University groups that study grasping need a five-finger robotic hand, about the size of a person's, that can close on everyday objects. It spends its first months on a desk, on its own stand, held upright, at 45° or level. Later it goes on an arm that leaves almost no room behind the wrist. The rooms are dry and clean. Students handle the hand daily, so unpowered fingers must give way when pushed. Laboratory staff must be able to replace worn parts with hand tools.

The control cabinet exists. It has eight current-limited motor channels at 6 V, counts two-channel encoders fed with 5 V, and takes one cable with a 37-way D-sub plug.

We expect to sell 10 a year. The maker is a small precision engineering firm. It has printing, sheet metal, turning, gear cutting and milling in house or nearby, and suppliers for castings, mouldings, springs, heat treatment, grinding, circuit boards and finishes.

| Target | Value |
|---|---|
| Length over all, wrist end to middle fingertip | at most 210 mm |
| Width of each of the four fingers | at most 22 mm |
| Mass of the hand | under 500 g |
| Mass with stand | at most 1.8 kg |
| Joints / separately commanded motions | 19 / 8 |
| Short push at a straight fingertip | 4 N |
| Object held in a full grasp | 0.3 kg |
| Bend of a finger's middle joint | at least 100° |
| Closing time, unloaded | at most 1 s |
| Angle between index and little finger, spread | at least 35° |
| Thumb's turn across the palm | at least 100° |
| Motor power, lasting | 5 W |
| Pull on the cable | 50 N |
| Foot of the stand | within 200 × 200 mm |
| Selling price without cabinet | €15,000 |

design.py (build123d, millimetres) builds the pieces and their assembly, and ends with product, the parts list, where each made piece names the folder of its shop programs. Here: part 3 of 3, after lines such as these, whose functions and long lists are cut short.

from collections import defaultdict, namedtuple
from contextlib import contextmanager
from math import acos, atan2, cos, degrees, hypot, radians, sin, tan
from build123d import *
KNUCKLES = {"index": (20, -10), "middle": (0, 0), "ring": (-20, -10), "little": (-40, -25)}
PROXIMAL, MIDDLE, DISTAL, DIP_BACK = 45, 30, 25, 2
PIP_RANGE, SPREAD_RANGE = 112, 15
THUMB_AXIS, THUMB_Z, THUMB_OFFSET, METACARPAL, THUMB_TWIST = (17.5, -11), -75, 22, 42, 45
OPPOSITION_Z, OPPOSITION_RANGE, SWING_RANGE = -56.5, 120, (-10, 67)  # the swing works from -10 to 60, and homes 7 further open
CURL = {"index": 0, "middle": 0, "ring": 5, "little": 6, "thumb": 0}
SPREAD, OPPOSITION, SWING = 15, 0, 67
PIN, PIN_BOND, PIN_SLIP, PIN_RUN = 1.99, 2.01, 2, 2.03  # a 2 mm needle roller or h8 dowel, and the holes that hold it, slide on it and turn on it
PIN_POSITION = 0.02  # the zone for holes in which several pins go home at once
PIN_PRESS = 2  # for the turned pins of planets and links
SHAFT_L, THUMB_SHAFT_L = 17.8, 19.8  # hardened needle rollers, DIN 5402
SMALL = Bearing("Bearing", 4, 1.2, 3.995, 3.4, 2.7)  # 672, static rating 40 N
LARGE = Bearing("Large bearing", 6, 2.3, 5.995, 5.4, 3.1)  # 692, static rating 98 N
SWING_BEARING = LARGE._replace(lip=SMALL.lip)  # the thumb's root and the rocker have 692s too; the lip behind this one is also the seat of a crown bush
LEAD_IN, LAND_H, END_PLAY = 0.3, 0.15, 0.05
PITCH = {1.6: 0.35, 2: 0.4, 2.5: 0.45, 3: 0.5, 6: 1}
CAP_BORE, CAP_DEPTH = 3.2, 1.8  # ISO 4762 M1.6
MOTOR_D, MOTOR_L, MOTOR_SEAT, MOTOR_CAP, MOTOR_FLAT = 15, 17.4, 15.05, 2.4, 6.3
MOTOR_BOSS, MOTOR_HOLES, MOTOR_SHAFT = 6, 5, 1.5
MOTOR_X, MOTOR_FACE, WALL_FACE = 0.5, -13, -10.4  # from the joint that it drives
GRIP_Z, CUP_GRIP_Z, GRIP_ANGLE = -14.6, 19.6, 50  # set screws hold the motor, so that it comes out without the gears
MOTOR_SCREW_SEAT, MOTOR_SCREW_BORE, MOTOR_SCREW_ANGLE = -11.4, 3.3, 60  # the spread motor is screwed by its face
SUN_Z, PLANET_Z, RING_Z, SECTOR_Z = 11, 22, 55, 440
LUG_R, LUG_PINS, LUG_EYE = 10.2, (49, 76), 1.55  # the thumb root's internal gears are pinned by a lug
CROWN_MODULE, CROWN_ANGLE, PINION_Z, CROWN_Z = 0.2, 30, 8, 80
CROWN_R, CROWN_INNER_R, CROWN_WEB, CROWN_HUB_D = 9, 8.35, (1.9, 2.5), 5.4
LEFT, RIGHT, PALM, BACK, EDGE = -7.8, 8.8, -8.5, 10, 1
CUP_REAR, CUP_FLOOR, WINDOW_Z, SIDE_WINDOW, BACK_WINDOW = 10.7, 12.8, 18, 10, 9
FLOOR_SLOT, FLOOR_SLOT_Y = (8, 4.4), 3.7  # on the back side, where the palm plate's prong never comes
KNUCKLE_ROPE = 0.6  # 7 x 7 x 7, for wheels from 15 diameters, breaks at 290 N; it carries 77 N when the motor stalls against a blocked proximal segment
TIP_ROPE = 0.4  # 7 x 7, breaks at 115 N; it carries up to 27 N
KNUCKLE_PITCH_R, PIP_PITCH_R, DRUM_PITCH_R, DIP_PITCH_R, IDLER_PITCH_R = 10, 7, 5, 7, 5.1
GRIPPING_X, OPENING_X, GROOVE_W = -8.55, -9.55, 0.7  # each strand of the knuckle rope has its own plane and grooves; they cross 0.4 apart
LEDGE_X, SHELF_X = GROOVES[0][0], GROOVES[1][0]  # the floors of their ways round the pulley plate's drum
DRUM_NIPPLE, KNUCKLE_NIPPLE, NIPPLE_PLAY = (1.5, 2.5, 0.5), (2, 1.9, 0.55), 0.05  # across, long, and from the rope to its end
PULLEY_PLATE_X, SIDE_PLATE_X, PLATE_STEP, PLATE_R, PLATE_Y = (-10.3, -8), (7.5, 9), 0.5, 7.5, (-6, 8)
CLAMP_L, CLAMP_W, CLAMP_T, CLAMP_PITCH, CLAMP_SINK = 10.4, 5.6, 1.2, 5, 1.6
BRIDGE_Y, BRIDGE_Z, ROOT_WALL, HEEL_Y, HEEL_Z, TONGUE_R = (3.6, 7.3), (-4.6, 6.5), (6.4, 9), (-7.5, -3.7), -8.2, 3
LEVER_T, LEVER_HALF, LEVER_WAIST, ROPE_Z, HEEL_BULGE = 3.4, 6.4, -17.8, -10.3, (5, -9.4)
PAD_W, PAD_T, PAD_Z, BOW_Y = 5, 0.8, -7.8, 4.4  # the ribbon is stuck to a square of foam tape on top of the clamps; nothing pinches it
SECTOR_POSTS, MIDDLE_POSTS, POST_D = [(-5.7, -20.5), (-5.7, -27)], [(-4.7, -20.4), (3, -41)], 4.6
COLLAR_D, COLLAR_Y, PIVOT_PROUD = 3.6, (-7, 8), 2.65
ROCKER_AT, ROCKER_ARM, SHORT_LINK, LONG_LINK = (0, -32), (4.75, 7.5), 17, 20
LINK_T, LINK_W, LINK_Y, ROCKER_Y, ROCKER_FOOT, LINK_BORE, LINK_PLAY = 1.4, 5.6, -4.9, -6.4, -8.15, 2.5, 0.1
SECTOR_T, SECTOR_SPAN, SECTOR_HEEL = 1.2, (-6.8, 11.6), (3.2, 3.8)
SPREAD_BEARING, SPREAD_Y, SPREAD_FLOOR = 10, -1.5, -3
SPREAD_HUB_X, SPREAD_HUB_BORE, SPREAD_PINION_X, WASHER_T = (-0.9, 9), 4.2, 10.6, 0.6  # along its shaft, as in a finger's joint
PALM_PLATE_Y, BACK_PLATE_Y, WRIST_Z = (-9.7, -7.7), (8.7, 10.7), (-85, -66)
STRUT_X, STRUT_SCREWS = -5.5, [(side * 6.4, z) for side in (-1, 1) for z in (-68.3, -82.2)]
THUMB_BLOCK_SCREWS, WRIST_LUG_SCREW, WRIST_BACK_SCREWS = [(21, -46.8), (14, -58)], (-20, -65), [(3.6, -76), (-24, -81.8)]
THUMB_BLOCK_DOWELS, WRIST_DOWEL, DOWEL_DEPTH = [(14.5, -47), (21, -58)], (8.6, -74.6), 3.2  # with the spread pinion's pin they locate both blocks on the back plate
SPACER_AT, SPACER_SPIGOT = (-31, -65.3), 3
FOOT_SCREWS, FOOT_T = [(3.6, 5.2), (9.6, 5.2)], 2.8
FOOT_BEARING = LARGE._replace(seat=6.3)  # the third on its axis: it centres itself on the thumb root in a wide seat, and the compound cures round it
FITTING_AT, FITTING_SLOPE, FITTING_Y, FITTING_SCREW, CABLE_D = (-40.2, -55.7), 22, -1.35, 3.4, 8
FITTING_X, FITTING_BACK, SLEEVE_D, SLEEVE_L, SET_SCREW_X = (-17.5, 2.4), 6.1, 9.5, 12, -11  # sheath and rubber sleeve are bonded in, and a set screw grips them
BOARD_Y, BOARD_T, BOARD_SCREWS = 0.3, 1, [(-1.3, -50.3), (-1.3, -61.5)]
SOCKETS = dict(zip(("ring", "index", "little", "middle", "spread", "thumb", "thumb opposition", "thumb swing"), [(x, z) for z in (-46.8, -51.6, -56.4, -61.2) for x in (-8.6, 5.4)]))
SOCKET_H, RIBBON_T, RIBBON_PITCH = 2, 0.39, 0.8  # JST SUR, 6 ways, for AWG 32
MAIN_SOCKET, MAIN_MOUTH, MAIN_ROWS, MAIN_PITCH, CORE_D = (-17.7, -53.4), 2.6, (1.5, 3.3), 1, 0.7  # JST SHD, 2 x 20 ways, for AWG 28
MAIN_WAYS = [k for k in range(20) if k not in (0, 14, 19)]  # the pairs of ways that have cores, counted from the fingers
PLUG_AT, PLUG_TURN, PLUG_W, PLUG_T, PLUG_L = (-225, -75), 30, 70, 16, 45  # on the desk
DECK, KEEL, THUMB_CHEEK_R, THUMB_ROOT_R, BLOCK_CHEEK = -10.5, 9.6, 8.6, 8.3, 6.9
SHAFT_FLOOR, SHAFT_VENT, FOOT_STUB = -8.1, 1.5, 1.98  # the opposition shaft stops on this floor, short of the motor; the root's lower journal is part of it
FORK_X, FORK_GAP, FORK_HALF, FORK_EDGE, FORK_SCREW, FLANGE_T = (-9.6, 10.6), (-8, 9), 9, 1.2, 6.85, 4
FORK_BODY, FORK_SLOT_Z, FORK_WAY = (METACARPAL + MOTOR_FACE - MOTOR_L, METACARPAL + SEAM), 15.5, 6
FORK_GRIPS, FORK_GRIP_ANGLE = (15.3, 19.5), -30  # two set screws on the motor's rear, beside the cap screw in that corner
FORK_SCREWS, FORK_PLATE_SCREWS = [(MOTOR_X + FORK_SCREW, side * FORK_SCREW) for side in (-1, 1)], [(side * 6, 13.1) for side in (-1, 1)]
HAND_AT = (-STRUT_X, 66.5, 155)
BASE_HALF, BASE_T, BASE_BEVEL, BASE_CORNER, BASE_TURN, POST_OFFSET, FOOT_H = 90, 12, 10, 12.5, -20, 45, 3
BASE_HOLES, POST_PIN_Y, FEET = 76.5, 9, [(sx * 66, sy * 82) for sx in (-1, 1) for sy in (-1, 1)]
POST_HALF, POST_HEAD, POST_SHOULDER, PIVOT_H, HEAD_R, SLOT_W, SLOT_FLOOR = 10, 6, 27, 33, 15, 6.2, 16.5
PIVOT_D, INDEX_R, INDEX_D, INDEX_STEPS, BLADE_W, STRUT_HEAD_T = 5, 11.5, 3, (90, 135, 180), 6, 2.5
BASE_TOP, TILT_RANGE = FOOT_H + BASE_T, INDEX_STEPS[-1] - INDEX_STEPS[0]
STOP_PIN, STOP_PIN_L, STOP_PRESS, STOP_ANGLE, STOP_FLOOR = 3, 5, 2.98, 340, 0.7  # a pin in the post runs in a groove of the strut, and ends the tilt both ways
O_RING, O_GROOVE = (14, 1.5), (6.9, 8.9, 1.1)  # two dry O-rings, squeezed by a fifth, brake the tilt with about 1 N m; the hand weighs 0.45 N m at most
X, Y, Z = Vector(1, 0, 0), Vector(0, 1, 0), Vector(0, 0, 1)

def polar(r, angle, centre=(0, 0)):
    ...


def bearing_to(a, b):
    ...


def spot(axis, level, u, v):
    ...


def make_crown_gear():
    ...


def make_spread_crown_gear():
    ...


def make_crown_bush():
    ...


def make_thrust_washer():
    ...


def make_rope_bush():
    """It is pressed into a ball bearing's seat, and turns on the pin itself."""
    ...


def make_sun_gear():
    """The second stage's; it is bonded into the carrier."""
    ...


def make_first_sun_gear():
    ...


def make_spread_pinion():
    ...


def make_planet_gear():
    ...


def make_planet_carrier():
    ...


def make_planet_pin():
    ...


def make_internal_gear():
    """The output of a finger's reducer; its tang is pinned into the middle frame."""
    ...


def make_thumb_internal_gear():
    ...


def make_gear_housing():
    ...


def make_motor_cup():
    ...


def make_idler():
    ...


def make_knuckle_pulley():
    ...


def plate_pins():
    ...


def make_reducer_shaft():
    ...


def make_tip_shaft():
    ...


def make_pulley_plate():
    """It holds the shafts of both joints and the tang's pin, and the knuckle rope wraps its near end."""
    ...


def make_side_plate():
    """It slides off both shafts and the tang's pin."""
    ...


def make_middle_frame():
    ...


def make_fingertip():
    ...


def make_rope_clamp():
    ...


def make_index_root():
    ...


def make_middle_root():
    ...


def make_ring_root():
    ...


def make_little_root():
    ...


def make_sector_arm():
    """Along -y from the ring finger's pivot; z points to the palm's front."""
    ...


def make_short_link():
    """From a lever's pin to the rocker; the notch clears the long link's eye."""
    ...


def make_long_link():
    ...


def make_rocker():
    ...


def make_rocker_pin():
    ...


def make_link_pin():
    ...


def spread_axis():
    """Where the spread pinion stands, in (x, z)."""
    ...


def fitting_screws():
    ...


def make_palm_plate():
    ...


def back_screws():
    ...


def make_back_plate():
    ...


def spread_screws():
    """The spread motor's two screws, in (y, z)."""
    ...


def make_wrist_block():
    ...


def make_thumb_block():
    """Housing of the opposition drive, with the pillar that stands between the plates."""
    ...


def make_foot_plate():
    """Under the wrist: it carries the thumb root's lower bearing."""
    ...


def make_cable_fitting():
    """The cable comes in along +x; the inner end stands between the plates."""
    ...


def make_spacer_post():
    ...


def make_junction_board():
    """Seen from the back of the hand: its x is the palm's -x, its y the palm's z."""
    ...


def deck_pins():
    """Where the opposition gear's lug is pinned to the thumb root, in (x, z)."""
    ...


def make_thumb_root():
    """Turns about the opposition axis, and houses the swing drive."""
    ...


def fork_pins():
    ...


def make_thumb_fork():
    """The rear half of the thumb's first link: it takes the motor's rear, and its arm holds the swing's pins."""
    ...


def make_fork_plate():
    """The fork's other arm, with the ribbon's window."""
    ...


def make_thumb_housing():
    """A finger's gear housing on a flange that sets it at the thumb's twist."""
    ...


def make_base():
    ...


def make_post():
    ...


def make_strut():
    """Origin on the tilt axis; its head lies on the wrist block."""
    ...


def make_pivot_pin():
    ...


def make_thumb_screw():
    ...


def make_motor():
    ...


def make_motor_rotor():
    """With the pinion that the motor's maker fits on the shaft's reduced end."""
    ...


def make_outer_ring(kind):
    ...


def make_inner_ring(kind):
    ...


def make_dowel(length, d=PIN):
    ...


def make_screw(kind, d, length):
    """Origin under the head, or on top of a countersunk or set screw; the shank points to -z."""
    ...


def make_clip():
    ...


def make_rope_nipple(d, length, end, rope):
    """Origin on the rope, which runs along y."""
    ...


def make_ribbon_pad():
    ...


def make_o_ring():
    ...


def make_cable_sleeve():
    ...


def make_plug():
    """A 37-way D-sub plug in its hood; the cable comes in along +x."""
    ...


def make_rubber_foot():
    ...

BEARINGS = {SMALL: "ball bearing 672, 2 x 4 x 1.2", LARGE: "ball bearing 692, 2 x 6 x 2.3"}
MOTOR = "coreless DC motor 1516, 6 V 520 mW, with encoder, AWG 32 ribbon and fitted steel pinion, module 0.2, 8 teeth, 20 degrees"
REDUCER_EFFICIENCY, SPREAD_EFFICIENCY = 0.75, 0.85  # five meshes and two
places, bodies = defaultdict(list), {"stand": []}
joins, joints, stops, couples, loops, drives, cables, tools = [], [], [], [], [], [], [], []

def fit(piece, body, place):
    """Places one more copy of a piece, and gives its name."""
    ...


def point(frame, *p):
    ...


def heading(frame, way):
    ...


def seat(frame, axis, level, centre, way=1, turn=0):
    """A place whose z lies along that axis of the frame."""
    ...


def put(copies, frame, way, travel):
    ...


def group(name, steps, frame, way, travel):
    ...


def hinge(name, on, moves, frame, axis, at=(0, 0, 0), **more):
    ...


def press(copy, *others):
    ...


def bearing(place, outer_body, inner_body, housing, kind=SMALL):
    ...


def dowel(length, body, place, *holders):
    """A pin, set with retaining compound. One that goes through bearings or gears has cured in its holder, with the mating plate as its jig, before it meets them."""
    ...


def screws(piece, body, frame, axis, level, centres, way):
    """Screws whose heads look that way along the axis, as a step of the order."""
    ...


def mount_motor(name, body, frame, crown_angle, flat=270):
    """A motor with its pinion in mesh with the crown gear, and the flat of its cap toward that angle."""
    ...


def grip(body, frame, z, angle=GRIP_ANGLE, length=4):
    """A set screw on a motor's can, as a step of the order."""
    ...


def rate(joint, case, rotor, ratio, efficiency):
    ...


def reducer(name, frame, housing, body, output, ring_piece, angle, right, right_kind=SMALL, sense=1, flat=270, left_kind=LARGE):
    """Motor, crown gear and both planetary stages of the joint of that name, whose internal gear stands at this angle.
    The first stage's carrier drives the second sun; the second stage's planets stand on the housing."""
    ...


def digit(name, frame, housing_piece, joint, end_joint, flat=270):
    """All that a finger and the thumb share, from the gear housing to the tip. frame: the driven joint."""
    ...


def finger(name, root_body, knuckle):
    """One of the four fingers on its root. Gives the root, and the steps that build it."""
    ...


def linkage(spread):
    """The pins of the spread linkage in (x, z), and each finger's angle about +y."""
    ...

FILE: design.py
def thumb(hand, wrist):
    """The thumb on its two root joints. Gives the opposition drive's steps, and the steps that follow them."""
    block = hand * Location(Plane((*THUMB_AXIS, OPPOSITION_Z), x_dir=Z, z_dir=X))
    root = hand * Pos(*THUMB_AXIS, THUMB_Z) * Rot(0, 0, -OPPOSITION) * Location(Plane((THUMB_OFFSET, MOTOR_X, 0), x_dir=-Y, z_dir=X))
    fork = root * Rot(90 - SWING, 0, 0)
    frame = fork * Pos(MOTOR_X, 0, METACARPAL) * Rot(0, 0, THUMB_TWIST) * Pos(-MOTOR_X, 0, 0)
    hinge("thumb opposition", "palm", "thumb root", block, -X, range=[-OPPOSITION, OPPOSITION_RANGE - OPPOSITION])
    hinge("thumb swing", "thumb root", "thumb proximal", root, -X, range=[v - SWING for v in SWING_RANGE])
    pillar, base = fit("Thumb block", "palm", block), fit("Thumb root", "thumb root", root)
    straddle, cover = fit("Thumb fork", "thumb proximal", fork), fit("Fork plate", "thumb proximal", fork)
    lug = 180 - sum(LUG_PINS) / 2 - OPPOSITION
    gear, block_steps = reducer("thumb opposition", block, pillar, "palm", "thumb root", "Thumb internal gear", lug, BLOCK_CHEEK, sense=-1)
    swing_gear, steps = reducer("thumb swing", root, base, "thumb root", "thumb proximal", "Thumb internal gear", 90 - SWING, RIGHT, SWING_BEARING, sense=-1, flat=0)
    tip_steps = digit("thumb", frame, "Thumb housing", "thumb MP", "thumb IP", 180 - THUMB_TWIST)[1]
    # The swing's shaft lies flush with the fork plate, the lug's two pins flush with the fork
    pins = [dowel(20, "thumb proximal", seat(fork, X, FORK_X[1] if k else FORK_X[0] + THUMB_SHAFT_L, at, -1), straddle, *[swing_gear] * (k > 0)) for k, at in enumerate(fork_pins())]
    stops.append({"joint": "thumb opposition", "at": -OPPOSITION, "between": [base, wrist]})
    stops.append({"joint": "thumb swing", "at": SWING_RANGE[1] - SWING, "between": [pins[1], base]})
    tip_steps += [put(straddle, fork, -Z, 35), screws("Cap screw M1.6x12", "thumb proximal", fork, Z, FORK_BODY[0] + CAP_DEPTH, FORK_SCREWS, -1),
                  *[grip("thumb proximal", fork, z, FORK_GRIP_ANGLE, 2) for z in FORK_GRIPS], put(pins, fork, X, 22)]
    shaft = dowel(18, "thumb root", seat(root, Y, SHAFT_FLOOR, (MOTOR_X, -THUMB_OFFSET), -1), base)
    deck = [dowel(10, "thumb root", seat(root, Y, 1 - THUMB_ROOT_R, p, -1), base, gear) for p in deck_pins()]
    foot = fit("Foot plate", "palm", hand * Pos(0, 0, WRIST_Z[0]))
    rings = bearing(seat(hand, Z, WRIST_Z[0] - FOOT_BEARING.width, THUMB_AXIS), "palm", "thumb root", foot, FOOT_BEARING)
    steps += [grip("thumb root", root, GRIP_Z, 90, 2), put(shaft, root, -Y, 6), *group("thumb tip", tip_steps, fork, X, 25),
              put(cover, fork, -X, 6), screws("Sunk screw M1.6x4", "thumb proximal", fork, X, FORK_X[0], FORK_PLATE_SCREWS, -1)]
    block_steps += [grip("palm", block, GRIP_Z, 90, 2), put([dowel(5, "palm", seat(hand, Y, BACK_PLATE_Y[0] - DOWEL_DEPTH, p), pillar) for p in THUMB_BLOCK_DOWELS], hand, Y, 6),
                    *group("thumb", steps, hand, -Z, 22), put(deck, root, Y, 25)]
    foot_steps = [*group("foot plate", [{"put": [foot]}, put(rings, hand, Z, 5)], hand, -Z, 6), screws("Sunk screw M2x6", "palm", hand, Z, WRIST_Z[0] - FOOT_T, FOOT_SCREWS, -1)]
    return block_steps, foot_steps, (block, root, fork)


def spread_drive(hand, block, sector):
    """Motor, crown gear and pinion in the wrist block. Gives the steps, and the washer that goes on after the sector."""
    at = spread_axis()
    frame = hand * Location(Plane((at[0], SPREAD_Y - MOTOR_X, at[1]), x_dir=Y, z_dir=X))
    line = 180 - SPREAD_BEARING
    angle = line + 180 + (180 + SECTOR_Z * (SPREAD + line)) / SUN_Z
    crown, pinion, washer = (fit(piece, "spread crown", seat(frame, X, x, (0, 0), turn=angle))
                             for piece, x in (("Spread crown gear", 0), ("Spread pinion", SPREAD_HUB_X[0]), ("Thrust washer", SPREAD_PINION_X)))
    joins.append([pinion, crown, "glue"])
    pins = dowel(18, "palm", seat(hand, Y, PALM_PLATE_Y[1], at), block), dowel(5, "palm", seat(hand, Y, BACK_PLATE_Y[0] - DOWEL_DEPTH, WRIST_DOWEL), block)
    hinge("spread crown", "palm", "spread crown", frame, X, (CROWN_WEB[0], 0, 0))
    case, rotor = mount_motor("spread", "palm", frame, angle, 90)
    couples.append({"follows": "spread crown", "drive": "spread", "ratio": SECTOR_Z / SUN_Z, "between": [pinion, sector]})
    couples.append({"follows": "spread rotor", "drive": "spread crown", "ratio": CROWN_Z / PINION_Z, "between": [rotor, crown]})
    stops.append({"joint": "spread", "at": SPREAD_RANGE - SPREAD, "between": [sector, block]})
    rate("spread", case, rotor, SECTOR_Z / SUN_Z * CROWN_Z / PINION_Z, SPREAD_EFFICIENCY)
    return [{"put": [block]}, put([case, rotor], frame, -Z, 30), screws("Motor screw", "palm", hand, X, at[0] + MOTOR_SCREW_SEAT, spread_screws(), 1), put(pins, hand, Y, 20),
            *group("spread gear", [{"put": [crown]}, put(pinion, hand, Y, 14)], hand, Y, 16)], washer

def build_hand(hand):
    """Gives the steps that put the hand together, palm plate first."""
    pins, angles = linkage(SPREAD)
    plate, back, block = (fit(piece, "palm", hand) for piece in ("Palm plate", "Back plate", "Wrist block"))
    plate_steps, back_steps, roots, finger_steps, knuckles = [{"put": [plate]}], [{"put": [back]}], {}, {}, {}
    for name, (x, z) in KNUCKLES.items():
        knuckles[name] = knuckle = hand * Pos(x, 0, z) * Rot(0, angles[name], 0)
        body = "palm" if name == "middle" else f"{name} root"
        if name == "ring":
            hinge("spread", "palm", body, knuckle, -Y, range=[-SPREAD, SPREAD_RANGE - SPREAD])
        elif name != "middle":
            hinge(f"{name} spread", "palm", body, knuckle, Y, range=sorted([-angles[name], 0]))
        roots[name], finger_steps[name] = finger(name, body, knuckle)
        for end, way, holder, steps in ((COLLAR_Y[0], -1, plate, plate_steps), (COLLAR_Y[1], 1, back, back_steps))[:2 * (name != "middle")]:
            rings = bearing(seat(knuckle, Y, end + way * END_PLAY, (0, 0), way), "palm", body, holder, LARGE)
            finger_steps[name].append(put(dowel(6, body, seat(knuckle, Y, end + way * PIVOT_PROUD, (0, 0), -way), roots[name]), hand, Y * way, 8))
            steps.append(put(rings, hand, -Y * way, 5))

    def flat(y, a, b):
        return seat(hand, Y, y + LINK_T, a, -1, bearing_to(a, b))

    def link_pin(body, y, at, holder):
        pin = fit("Link pin", body, seat(hand, Y, y, at))
        press(pin, holder)
        return pin

    rocker = fit("Rocker", "rocker", flat(ROCKER_Y, ROCKER_AT, pins["high"]))
    hinge("rocker", "palm", "rocker", hand, Y, spot(Y, ROCKER_Y, *ROCKER_AT))
    rocker_rings = [bearing(seat(hand, Y, y, ROCKER_AT), "palm", "rocker", holder, kind)
                    for y, holder, kind in ((ROCKER_FOOT - END_PLAY - SMALL.width, plate, SMALL), (-LEVER_T, roots["middle"], LARGE))]
    plate_steps.append(put(rocker_rings[0], hand, Y, 5))
    finger_steps["middle"].append(put(rocker_rings[1], hand, -Y, 5))
    axle = fit("Rocker pin", "rocker", seat(hand, Y, 0, ROCKER_AT))
    press(axle, rocker)
    links, lever_pins, rocker_pins = [], [], []
    for name, start, end, piece, far in (("index", "index", "high", "Short link", "rocker"), ("ring", "ring near", "low", "Short link", "rocker"),
                                         ("ring", "ring far", "little", "Long link", "little root")):
        body = f"{start} link"
        links.append(fit(piece, body, flat(LINK_Y, pins[start], pins[end])))
        hinge(body, f"{name} root", body, hand, Y, spot(Y, LINK_Y + LINK_T / 2, *pins[start]))
        loops.append({"between": [body, far], "at": point(hand, spot(Y, LINK_Y, *pins[end])), "axis": heading(hand, Y)})
        lever_pins.append(link_pin(f"{name} root", -LEVER_T, pins[start], roots[name]))
        if far == "rocker":
            rocker_pins.append(link_pin(body, LINK_Y, pins[end], links[-1]))
        else:
            lever_pins.append(link_pin(far, -LEVER_T, pins[end], roots["little"]))
    sector = fit("Sector arm", "ring root", seat(knuckles["ring"], Y, BRIDGE_Y[1], (0, 0), -1))
    wrist_steps, washer = spread_drive(hand, block, sector)
    block_steps, foot_steps, thumb_frames = thumb(hand, block)
    entry = hand * Pos(FITTING_AT[0], 0, FITTING_AT[1]) * Rot(0, -FITTING_SLOPE, 0)
    fitting, spacer = fit("Cable fitting", "palm", entry), fit("Spacer post", "palm", seat(hand, Y, PALM_PLATE_Y[1], SPACER_AT))
    sleeve = fit("Cable sleeve", "palm", seat(entry, X, FITTING_X[0], (FITTING_Y, 0)))
    joins.append([sleeve, fitting, "glue"])
    board = fit("Junction board", "palm", hand * Location(Plane((0, BOARD_Y, 0), x_dir=-X, z_dir=Y)))
    wire_up(hand, knuckles, thumb_frames, entry)

    def one(name):
        return group(f"{name} finger", finger_steps[name], hand, Y, 25)

    fingers = [{"group": "middle finger", "steps": finger_steps["middle"]}, {"put": ["@middle finger"]},
               *group("rocker", [{"put": [rocker]}, put(axle, hand, -Y, 10), put(links[:2], hand, Y, 5), put(rocker_pins, hand, -Y, 5)], hand, -Y, 8),
               *one("index"), put(lever_pins[0], hand, -Y, 5), *one("ring"), put(lever_pins[1], hand, -Y, 5),
               put(links[2], hand, -Y, 5), put(lever_pins[2], hand, -Y, 5), *one("little"), put(lever_pins[3], hand, -Y, 5)]
    harness = [{"put": [fitting]}, put(sleeve, entry, -X, 15), screws("Set screw", "palm", entry, Y, FITTING_BACK, [(SET_SCREW_X, 0)], 1)]
    front = PALM_PLATE_Y[0]
    return [*plate_steps, *group("fingers", fingers, hand, Y, 25), screws("Sunk screw M2x5", "palm", hand, Y, front, [KNUCKLES["middle"]], -1),
            *group("thumb unit", block_steps, hand, -Z, 40), screws("Sunk screw M2x5", "palm", hand, Y, front, THUMB_BLOCK_SCREWS[:1], -1),
            *group("wrist", wrist_steps, hand, Y, 25), screws("Sunk screw M2x5", "palm", hand, Y, front, [WRIST_LUG_SCREW], -1),
            put(board, hand, Y, 15), screws("Motor screw", "palm", hand, Y, BOARD_Y + BOARD_T, BOARD_SCREWS, 1),
            *group("main cable", harness, hand, Y, 20), screws("Bright screw M2x5", "palm", hand, Y, front, fitting_screws()[:1], -1), put(spacer, hand, Y, 20),
            put(sector, hand, Y, 8), screws("Sunk screw M1.6x4", "ring root", knuckles["ring"], Y, BRIDGE_Y[1] + SECTOR_T, SECTOR_POSTS, 1), put(washer, hand, Y, 5),
            *group("back plate", back_steps, hand, Y, 8), screws("Sunk screw M2x5", "palm", hand, Y, BACK_PLATE_Y[1], back_screws(), 1), *foot_steps]


def build_stand():
    """Gives the steps that put the stand together. The strut tilts in the post; a thumb screw through one of three holes locks it."""
    desk = Location()
    slab, foot, pivot = Rot(0, 0, BASE_TURN) * Pos(0, POST_OFFSET, FOOT_H), Pos(0, 0, BASE_TOP), Pos(0, 0, BASE_TOP + PIVOT_H)
    base, post, strut = fit("Base", "stand", slab), fit("Post", "stand", foot), fit("Strut", "palm", pivot)
    feet = [fit("Rubber foot", "stand", slab * Pos(at)) for at in FEET]
    joins.extend([f, base, "glue"] for f in feet)
    key = dowel(10, "stand", foot * Pos(0, POST_PIN_Y, -5), base)
    pin = fit("Pivot pin", "stand", seat(pivot, X, 0, (0, 0)))
    clips = [fit("Clip", "stand", seat(pivot, X, way * (POST_HEAD + 0.1), (0, 0), way, 90 + 90 * way)) for way in (-1, 1)]
    brakes = [fit("O-ring", "palm", seat(pivot, X, way * (BLADE_W / 2 - O_GROOVE[2] + SLOT_W / 2) / 2, (0, 0))) for way in (-1, 1)]
    stop = fit("Stop pin", "stand", seat(pivot, X, POST_HEAD, polar(INDEX_R, STOP_ANGLE), -1))
    press(stop, post)
    stops.extend({"joint": "tilt", "at": at, "between": [strut, stop]} for at in (0, TILT_RANGE))
    index = seat(pivot, X, -POST_HEAD, polar(INDEX_R, INDEX_STEPS[0]))
    lock, out = fit("Thumb screw", "tilt lock", index), -17 * 360
    hinge("tilt", "stand", "palm", pivot, X, range=[0, TILT_RANGE], after={"tilt lock": out}, holds_by=[lock, post])
    hinge("tilt lock", "palm", "tilt lock", index, Z, type="screw", pitch=PITCH[INDEX_D], range=[out, 0], comes_out=True)
    plug = fit("Plug", "stand", Pos(PLUG_AT) * Rot(0, 0, PLUG_TURN - 90))
    return [{"put": [base]}, put(feet, desk, -Z, 6), put(key, desk, Z, 12), put(post, desk, Z, 10), screws("Sunk screw M6x20", "stand", foot, Z, -BASE_T, [(0, 0)], -1),
            *group("strut", [{"put": [strut]}, put(brakes[0], desk, -X, 4), put(brakes[1], desk, X, 4)], desk, Z, 35),
            put(pin, desk, X, 20), put(clips, desk, Z, 10), put(stop, desk, X, 8), put(lock, desk, -X, 12), put(plug, desk, Z, 20)]


def wire_up(hand, knuckles, thumb_frames, entry):
    """The eight ribbons, the main cable and its cores."""
    def at(body, frame, p, way):
        return [body, point(frame, *p), heading(frame, Vector(way).normalized())]

    def palm(p, way):
        return at("palm", hand, p, way)

    def ribbon(name, *way):
        """Six wires side by side, the first red. A station: body, frame, point, heading, and the direction across, toward the red wire."""
        # The red wire leaves every motor on the same side and ends on way 1 of its socket, the one nearest to the thumb
        # Each ribbon ends in a keyed six-way plug, which lies within its socket's outline
        x, z = SOCKETS[name]
        for k in range(6):
            through = [at(body, frame, Vector(p) + Vector(across).normalized() * (2.5 - k) * RIBBON_PITCH, ahead)
                       for body, frame, p, ahead, across in (*way, (*inside, (x, top + SOCKET_H, z), -Y, X))]
            cables.append({"d": RIBBON_T, "finish": "#26262a plastic" if k else "#8f231d plastic", "through": through})

    top, inside, (block, root, fork) = BOARD_Y + BOARD_T, ("palm", hand), thumb_frames
    rear, bed = MOTOR_FACE - MOTOR_L, CLAMP_T + PAD_T + RIBBON_T / 2
    cap = rear + MOTOR_CAP - 0.4
    # A finger's ribbon loops out of the cup's slot and back behind the motor, passes the point where the knuckle's axes cross, and is stuck to its pad on the root.
    # Behind a root that swings it turns on edge and lies in a bow between the levers and the back plate, which opens as the fingers close
    onward = {"index": [((20.5, BOW_Y, -29), (1, 0, -2), Y), ((20, BOW_Y, -38), (-1, 0, -1), Y), ((12, BOW_Y, -40), (-3, 0, -1), Y), ((7, 5.4, -44.6), (-1, 0, -2), (2, 1, -1))],
              "middle": [((0.8, 2.6, -23), (0, 1, -8), X), ((-2.2, 4.2, -38), (0, 1, -4), X), ((-1.2, 5.6, -44.5), (1, 0, -2), (2, 0, 1))],
              "ring": [((-15, BOW_Y, -27.5), (1, 0, -1), Y), ((-6.5, BOW_Y, -33.5), -Z, Y), ((-10, BOW_Y, -39), (-1, 0, -2), Y), ((-9.2, 5.4, -44), (1, 0, -3), X)],
              "little": [((-40, BOW_Y, -42), (-1, 0, -2), Y), ((-37, BOW_Y, -47), X, Y), ((-29, BOW_Y, -44), X, Y), ((-21, 6.7, -47.5), (3, 0, -1), (1, 0, 3)), ((-13, 6.7, -49), (3, 0, -1), (1, 0, 2))]}
    for name, knuckle in knuckles.items():
        near = f"{name} proximal", knuckle * Rot(CURL[name] * PIP_PITCH_R / KNUCKLE_PITCH_R, 0, 0)
        base, behind = ("palm" if name == "middle" else f"{name} root", knuckle), PROXIMAL + rear - 0.5
        ribbon(name, (*near, (MOTOR_X, -MOTOR_FLAT, PROXIMAL + cap), -Y, X), (*near, (MOTOR_X, PALM + 0.6, behind + 1.2), -Z, X), (*near, (MOTOR_X, -MOTOR_FLAT, behind), Y, X),
               (*near, (0, FLOOR_SLOT_Y - 2, behind - 0.3), Y, X), (*near, (0, FLOOR_SLOT_Y, CUP_FLOOR - 1), -Z, X),
               (*near, (0, 3.2, 9), (0, -1, -4), X), (*near, (0, 1.3, 3.5), (0, -1, -3), X), (*base, (0, 0.2, -0.8), (0, 1, -2), X),
               (*base, (0, bed, PAD_Z + PAD_W / 2), -Z, X), (*base, (0, bed, PAD_Z - PAD_W / 2), -Z, X), *[(*inside, *station) for station in onward[name]])
    cx, cz = spread_axis()
    ribbon("spread", (*inside, (cx + cap, SPREAD_Y, cz + MOTOR_FLAT), Z, -Y), (*inside, (-34.4, 0.5, -62.4), (2, 1, 1), -Y), (*inside, (-25, 6.4, -59.5), (4, 1, 0), (0, -1, -3)),
           (*inside, (-21, 6.7, -59), X, -Z), (*inside, (-13, 6.7, -58.5), (3, 0, 1), (1, 0, -2)))
    ribbon("thumb opposition", ("palm", block, (MOTOR_X, -MOTOR_FLAT, rear), -Z, X), (*inside, (-16.5, -4, -60), (-1, 0, -2), (-2, -5, 1)), (*inside, (-11.5, -2.4, -64.8), (1, 2, -1), X),
           (*inside, (-9, BOARD_Y, -65.1), Y, X), (*inside, (-8.6, 4, -64.4), (0, 2, 1), X))
    ribbon("thumb swing", ("thumb root", root, (MOTOR_X + MOTOR_FLAT, 0, cap), X, Y), (*inside, (8.6, -21, -71), (-1, 0, 2), (2, -3, 1)), (*inside, (6.9, -12, -66), (0, 4, 1), X),
           (*inside, (6.8, -5, -65.2), Y, X), (*inside, (5.8, 3, -65), (0, 2, 1), X))
    # The thumb's ribbon hangs in a loop behind its root, with slack for both root joints
    ribbon("thumb", ("thumb proximal", fork, (MOTOR_X - MOTOR_FLAT, 0, METACARPAL + cap), -X, -Y), ("thumb proximal", fork, (FORK_GAP[0], 0, FORK_SLOT_Z - 0.9), (-2, 0, 1), -Y),
           ("thumb proximal", fork, (-17, 0, FORK_SLOT_Z + 1), -X, -Y),
           ("thumb root", hand, (47, 31, -73), -X, Z), ("thumb root", hand, (37, 17, -68.5), (-2, -3, 1), Z), (*inside, (29.5, 7.6, -63.6), (-8, -1, 0), Z),
           (*inside, (12, 7, -63.5), -X, Z), (*inside, (6, 6.4, -58), Z, X))
    # The main cable, and its 34 cores from the end of the sheath to their keyed plug, which lies within its socket's outline
    plug = Pos(PLUG_AT) * Rot(0, 0, PLUG_TURN - 90)
    cables.append({"d": CABLE_D, "finish": "#b9ad8a plastic", "through": [
        at("palm", entry, (FITTING_X[1], FITTING_Y, 0), -X), at("palm", entry, (-19, FITTING_Y, 0), -X), at("stand", hand, (-114, -20, -70), (-12, -1, -1)),
        at("stand", hand, (-186, -14, -80), (-5, -1, -1)), at("stand", hand, (-226, -32, -95), (-4, -4, -2)), at("stand", plug, (-25, 0, PLUG_T / 2 + 2), (10, 0, -2)),
        at("stand", plug, (0, 0, PLUG_T / 2), X), at("stand", plug, (10, 0, PLUG_T / 2), X)]})
    ways = [(top + row, MAIN_SOCKET[1] + (9.5 - k) * MAIN_PITCH) for k in MAIN_WAYS[::-1] for row in MAIN_ROWS]
    lay = [polar(r, 360 * k / n) for r, n in ((1, 6), (2, 11), (3, 17)) for k in range(n)]
    colours = ("#b3261e", "#1c1c1c", "#e8e4da", "#d9a514", "#6b3f22", "#2b5fa8", "#d9661f")
    for k, ((y, z), (u, v)) in enumerate(zip(ways, sorted(lay, key=lambda p: p[1]))):
        cables.append({"d": CORE_D, "finish": f"{colours[k % len(colours)]} plastic", "through": [
            at("palm", entry, (FITTING_X[1], FITTING_Y + u, v), X), palm((MAIN_SOCKET[0] - MAIN_MOUTH - 3, y, z), X), palm((MAIN_SOCKET[0] - MAIN_MOUTH, y, z), X)]})


if __name__ == "__main__":
    hand = Pos(HAND_AT)
    order = [*build_stand(), *group("hand", build_hand(hand), hand, Y, 40),
             screws("Button screw", "palm", hand, Y, PALM_PLATE_Y[1] - STRUT_HEAD_T, [(STRUT_X + x, z) for x, z in STRUT_SCREWS], -1)]

    def copies(name, shape):
        return [place * shape for place in places[name]]

    assembly = Compound(children=[
        *copies("Base", make_base()),  # Base
        *copies("Post", make_post()),  # Post
        *copies("Strut", make_strut()),  # Strut
        *copies("Pivot pin", make_pivot_pin()),  # Pivot pin
        *copies("Thumb screw", make_thumb_screw()),  # Thumb screw
        *copies("Palm plate", make_palm_plate()),  # Palm plate
        *copies("Back plate", make_back_plate()),  # Back plate
        *copies("Wrist block", make_wrist_block()),  # Wrist block
        *copies("Thumb block", make_thumb_block()),  # Thumb block
        *copies("Foot plate", make_foot_plate()),  # Foot plate
        *copies("Cable fitting", make_cable_fitting()),  # Cable fitting
        *copies("Spacer post", make_spacer_post()),  # Spacer post
        *copies("Junction board", make_junction_board()),  # Junction board
        *copies("Index root", make_index_root()),  # Index root
        *copies("Middle root", make_middle_root()),  # Middle root
        *copies("Ring root", make_ring_root()),  # Ring root
        *copies("Little root", make_little_root()),  # Little root
        *copies("Sector arm", make_sector_arm()),  # Sector arm
        *copies("Rocker", make_rocker()),  # Rocker
        *copies("Short link", make_short_link()),  # Short link
        *copies("Long link", make_long_link()),  # Long link
        *copies("Rocker pin", make_rocker_pin()),  # Rocker pin
        *copies("Link pin", make_link_pin()),  # Link pin
        *copies("Knuckle pulley", make_knuckle_pulley()),  # Knuckle pulley
        *copies("Motor cup", make_motor_cup()),  # Motor cup
        *copies("Gear housing", make_gear_housing()),  # Gear housing
        *copies("Idler", make_idler()),  # Idler
        *copies("Middle frame", make_middle_frame()),  # Middle frame
        *copies("Pulley plate", make_pulley_plate()),  # Pulley plate
        *copies("Side plate", make_side_plate()),  # Side plate
        *copies("Fingertip", make_fingertip()),  # Fingertip
        *copies("Rope clamp", make_rope_clamp()),  # Rope clamp
        *copies("Reducer shaft", make_reducer_shaft()),  # Reducer shaft
        *copies("Tip shaft", make_tip_shaft()),  # Tip shaft
        *copies("Thumb root", make_thumb_root()),  # Thumb root
        *copies("Thumb fork", make_thumb_fork()),  # Thumb fork
        *copies("Fork plate", make_fork_plate()),  # Fork plate
        *copies("Thumb housing", make_thumb_housing()),  # Thumb housing
        *copies("Crown gear", make_crown_gear()),  # Crown gear
        *copies("Spread crown gear", make_spread_crown_gear()),  # Spread crown gear
        *copies("Crown bush", make_crown_bush()),  # Crown bush
        *copies("Thrust washer", make_thrust_washer()),  # Thrust washer
        *copies("Rope bush", make_rope_bush()),  # Rope bush
        *copies("First sun gear", make_first_sun_gear()),  # First sun gear
        *copies("Sun gear", make_sun_gear()),  # Sun gear
        *copies("Spread pinion", make_spread_pinion()),  # Spread pinion
        *copies("Planet pin", make_planet_pin()),  # Planet pin
        *copies("Planet gear", make_planet_gear()),  # Planet gear
        *copies("Planet carrier", make_planet_carrier()),  # Planet carrier
        *copies("Internal gear", make_internal_gear()),  # Internal gear
        *copies("Thumb internal gear", make_thumb_internal_gear()),  # Thumb internal gear
        *copies("Motor", make_motor()),  # Motor
        *copies("Motor rotor", make_motor_rotor()),  # Motor rotor
        *copies("Bearing outer ring", make_outer_ring(SMALL)),  # Bearing outer ring
        *copies("Bearing inner ring", make_inner_ring(SMALL)),  # Bearing inner ring
        *copies("Large bearing outer ring", make_outer_ring(LARGE)),  # Large bearing outer ring
        *copies("Large bearing inner ring", make_inner_ring(LARGE)),  # Large bearing inner ring
        *copies("Dowel 5", make_dowel(5)),  # Dowel 5
        *copies("Dowel 6", make_dowel(6)),  # Dowel 6
        *copies("Dowel 10", make_dowel(10)),  # Dowel 10
        *copies("Dowel 18", make_dowel(SHAFT_L)),  # Dowel 18
        *copies("Dowel 20", make_dowel(THUMB_SHAFT_L)),  # Dowel 20
        *copies("Stop pin", make_dowel(STOP_PIN_L, STOP_PIN)),  # Stop pin
        *copies("Motor screw", make_screw("pan", 1.6, 3)),  # Motor screw
        *copies("Cap screw M1.6x12", make_screw("cap", 1.6, 12)),  # Cap screw M1.6x12
        *copies("Cap screw M1.6x16", make_screw("cap", 1.6, 16)),  # Cap screw M1.6x16
        *copies("Sunk screw M1.6x4", make_screw("sunk", 1.6, 4)),  # Sunk screw M1.6x4
        *copies("Sunk screw M1.6x5", make_screw("sunk", 1.6, 5)),  # Sunk screw M1.6x5
        *copies("Sunk screw M1.6x8", make_screw("sunk", 1.6, 8)),  # Sunk screw M1.6x8
        *copies("Sunk screw M2x5", make_screw("sunk", 2, 5)),  # Sunk screw M2x5
        *copies("Sunk screw M2x6", make_screw("sunk", 2, 6)),  # Sunk screw M2x6
        *copies("Bright screw M2x5", make_screw("sunk", 2, 5)),  # Bright screw M2x5
        *copies("Sunk screw M6x20", make_screw("sunk", 6, 20)),  # Sunk screw M6x20
        *copies("Button screw", make_screw("button", 2.5, 6)),  # Button screw
        *copies("Set screw", make_screw("set", 2.5, 3)),  # Set screw
        *copies("Set screw M2x2", make_screw("set", 2, 2)),  # Set screw M2x2
        *copies("Set screw M2x4", make_screw("set", 2, 4)),  # Set screw M2x4
        *copies("Drum nipple", make_rope_nipple(*DRUM_NIPPLE, TIP_ROPE)),  # Drum nipple
        *copies("Knuckle nipple", make_rope_nipple(*KNUCKLE_NIPPLE, KNUCKLE_ROPE)),  # Knuckle nipple
        *copies("Ribbon pad", make_ribbon_pad()),  # Ribbon pad
        *copies("O-ring", make_o_ring()),  # O-ring
        *copies("Cable sleeve", make_cable_sleeve()),  # Cable sleeve
        *copies("Clip", make_clip()),  # Clip
        *copies("Plug", make_plug()),  # Plug
        *copies("Rubber foot", make_rubber_foot()),  # Rubber foot
    ])

    def made(material, finish, *names):
        return {name: {"folder": name.lower().replace(" ", "_"), "material": material, "finish": finish} for name in names}

    def thread(male, d, start, end):
        return {"male": male, "d": d, "pitch": PITCH[d], "from": list(start), "to": list(end)}

    def sunk_screw(length):
        return {"bought": f"countersunk screw ISO 7046 M1.6x{length}", "material": "steel", "finish": "blackened steel", "threads": [thread(True, 1.6, (0, 0, -1), (0, 0, -length))]}

    def pin_holes(faces, sizes, centres):
        return {"features": [{"at": [sum(faces) / 2, *c], "d": d, "size": "H7", "position": PIN_POSITION} for d, c in zip(sizes, centres)]}

    black = "#141414 anodised aluminium"
    pieces = {
        **made("aluminium 6061-T6", "aluminium", "Base", "Post", "Strut"),
        **made("aluminium 6061-T6", "#0b4a8f anodised aluminium", "Palm plate"),
        **made("aluminium 6061-T6", black, "Back plate", "Wrist block", "Thumb block", "Foot plate", "Cable fitting", "Spacer post", "Index root", "Middle root",
               "Ring root", "Little root", "Knuckle pulley", "Idler", "Motor cup", "Middle frame", "Pulley plate", "Side plate", "Fingertip"),
        **made("aluminium 7075-T6", black, "Sector arm", "Gear housing", "Thumb root", "Thumb fork", "Fork plate", "Thumb housing", "Rope clamp"),
        **made("aluminium 7075-T6", "#9a9a98 anodised aluminium", "Rocker", "Short link", "Long link"),
        **made("phosphor bronze", "bronze", "Link pin", "Crown bush", "Thrust washer", "Rope bush"),
        **made("stainless steel 303", "stainless steel", "Pivot pin", "Thumb screw", "Rocker pin"),
        **made("alloy steel 42CrMo4", "steel", "Crown gear", "Spread crown gear", "Planet carrier", "Internal gear", "Thumb internal gear",
               "First sun gear", "Sun gear", "Spread pinion", "Planet gear", "Planet pin", "Reducer shaft", "Tip shaft"),
        **made("FR4", "black", "Junction board"),
        "Motor": {"bought": MOTOR, "material": "steel", "finish": "blackened steel", "grams": 12.8,
                  "threads": [thread(False, 1.6, (*polar(MOTOR_HOLES, 60 * k), 0), (*polar(MOTOR_HOLES, 60 * k), -2)) for k in range(6)]},
        "Motor rotor": {"bought": MOTOR, "material": "steel", "finish": "steel"},
        **{f"{kind.piece} {ring} ring": {"bought": name, "material": "steel", "finish": "steel"} for kind, name in BEARINGS.items() for ring in ("outer", "inner")},
        **{f"Dowel {n}": {"bought": f"ISO2338 2x{n}"} for n in (5, 6, 10)},  # class h8
        **{f"Dowel {round(n)}": {"bought": f"needle roller DIN 5402 2 x {n}, hardened and ground", "material": "bearing steel 100Cr6", "finish": "steel"} for n in (SHAFT_L, THUMB_SHAFT_L)},
        "Stop pin": {"bought": f"ISO2338 {STOP_PIN}x{STOP_PIN_L}"},
        # All screws but the thumb screw go in with low-strength thread lock
        "Motor screw": {"bought": "ISO7045 M1.6x3"},
        "Cap screw M1.6x12": {"bought": "ISO4762 M1.6x12"},
        "Cap screw M1.6x16": {"bought": "ISO4762 M1.6x16"},
        **{f"Sunk screw M1.6x{length}": sunk_screw(length) for length in (4, 5, 8)},
        "Sunk screw M2x5": {"bought": "ISO10642 M2x5", "finish": "blackened steel"},
        "Sunk screw M2x6": {"bought": "ISO10642 M2x6", "finish": "blackened steel"},
        "Bright screw M2x5": {"bought": "ISO10642 M2x5", "finish": "stainless steel"},
        "Sunk screw M6x20": {"bought": "ISO10642 M6x20"},
        "Button screw": {"bought": "ISO7380 M2.5x6", "finish": "stainless steel"},
        "Set screw": {"bought": "ISO4026 M2.5x3"},
        "Set screw M2x2": {"bought": "ISO4026 M2x2"},
        "Set screw M2x4": {"bought": "ISO4026 M2x4"},
        "Drum nipple": {"bought": "crimp nipple 1.5 x 2.5 for 0.4 mm rope", "material": "brass", "finish": "brass"},
        "Knuckle nipple": {"bought": "crimp nipple 2 x 1.9 for 0.6 mm rope", "material": "stainless steel", "finish": "stainless steel"},
        "Ribbon pad": {"bought": "double-sided acrylic foam tape, 5 x 5 x 0.8", "material": "foam", "finish": "black rubber"},
        "O-ring": {"bought": "ORING {}x{}".format(*O_RING)},
        "Cable sleeve": {"bought": "rubber cable bush 8 x 9.5 x 12", "material": "rubber", "finish": "black rubber"},
        "Clip": {"bought": "DIN6799 4"},
        "Plug": {"bought": "D-sub plug, 37 ways of 5 A, with hood and cable clamp, for the 6 V supply and the encoders", "material": "ABS", "finish": "#b9b6aa plastic", "grams": 40},
        "Rubber foot": {"bought": "FOOT 12x3"},
    }
    pieces["Thumb screw"]["threads"] = [thread(True, INDEX_D, (0, 0, 2), (0, 0, 8))]
    pieces["Strut"]["threads"] = [thread(False, INDEX_D, (-BLADE_W / 2, 0, INDEX_R), (BLADE_W / 2, 0, INDEX_R))]
    curls = [f"{name} PIP" for name in KNUCKLES]

    product = {
        "name": "Five-finger robot hand",
        "yearly": 10,
        "pieces": pieces,
        "bodies": bodies,
        "joins": joins,
        "joints": joints,
        "stops": stops,
        "loops": loops,
        "couples": couples,
        "drives": drives,
        "tools": tools,
        "tolerances": {"Pulley plate": pin_holes((LEDGE_X, GRIPPING_X), (PIN_PRESS, PIN_PRESS, PIN_BOND), plate_pins()), "Side plate": pin_holes(SIDE_PLATE_X, [PIN_SLIP] * 3, plate_pins()),
                       "Thumb fork": pin_holes((FORK_GAP[1], FORK_X[1]), [PIN_BOND] * 3, fork_pins()), "Fork plate": pin_holes((FORK_X[0], FORK_GAP[0]), [PIN_SLIP] * 3, fork_pins())},
        # Both rails come from the controller's cabinet, through the D-sub plug and the 34 cores (AWG 28, 1 A each) of the main cable:
        #   6 V, 8 x 0.4 A at stall: one current-limited H-bridge and two cores for each motor; the cabinet holds the fuse and the stop button.
        #   5 V, 8 x 6 mA: two cores shared by the encoders; each encoder's channels A and B go to a counter by two cores of their own.
        # The cores end in one keyed 40-way plug; on the junction board they meet eight six-way ribbons (motor -, motor +, ground, 5 V, B, A): index, middle, ring, little,
        # thumb, thumb swing, thumb opposition and spread. There are no brakes, fans or other sensors. The first nine cables are the ropes.
        "cables": cables,
        # Each rope goes in with its nipple, and its free ends are threaded to their clamps before these are screwed down. The main cable is bonded into its fitting
        # and gets its plugs on the bench; it and the ribbons are plugged in before the back plate goes on
        "order": order,
        "show": [{"move": {"spread": -SPREAD, "thumb swing": -28}, "seconds": 1},
                 {"move": {**{c: 105 for c in curls}}, "seconds": 1.2},
                 {"move": {**{c: 0 for c in curls}, "spread": 0}, "seconds": 1.2},
                 {"move": {"thumb opposition": 87, "thumb swing": -22, "thumb MP": 35, "index PIP": 55}, "seconds": 1.4},
                 {"move": {"thumb opposition": 0, "thumb swing": 0, "thumb MP": 0, "index PIP": 0}, "seconds": 1.2}],
        # The watts are those of all eight motors at their lasting torque; the load is a straight finger's push at stall.
        "spec": {"grams": 1530, "volts": 6, "watts": 5, "loads": [{"on": tools[1]["on"], "at": tools[1]["at"], "newtons": 4, "way": [0, 1, 0]}]},
    }
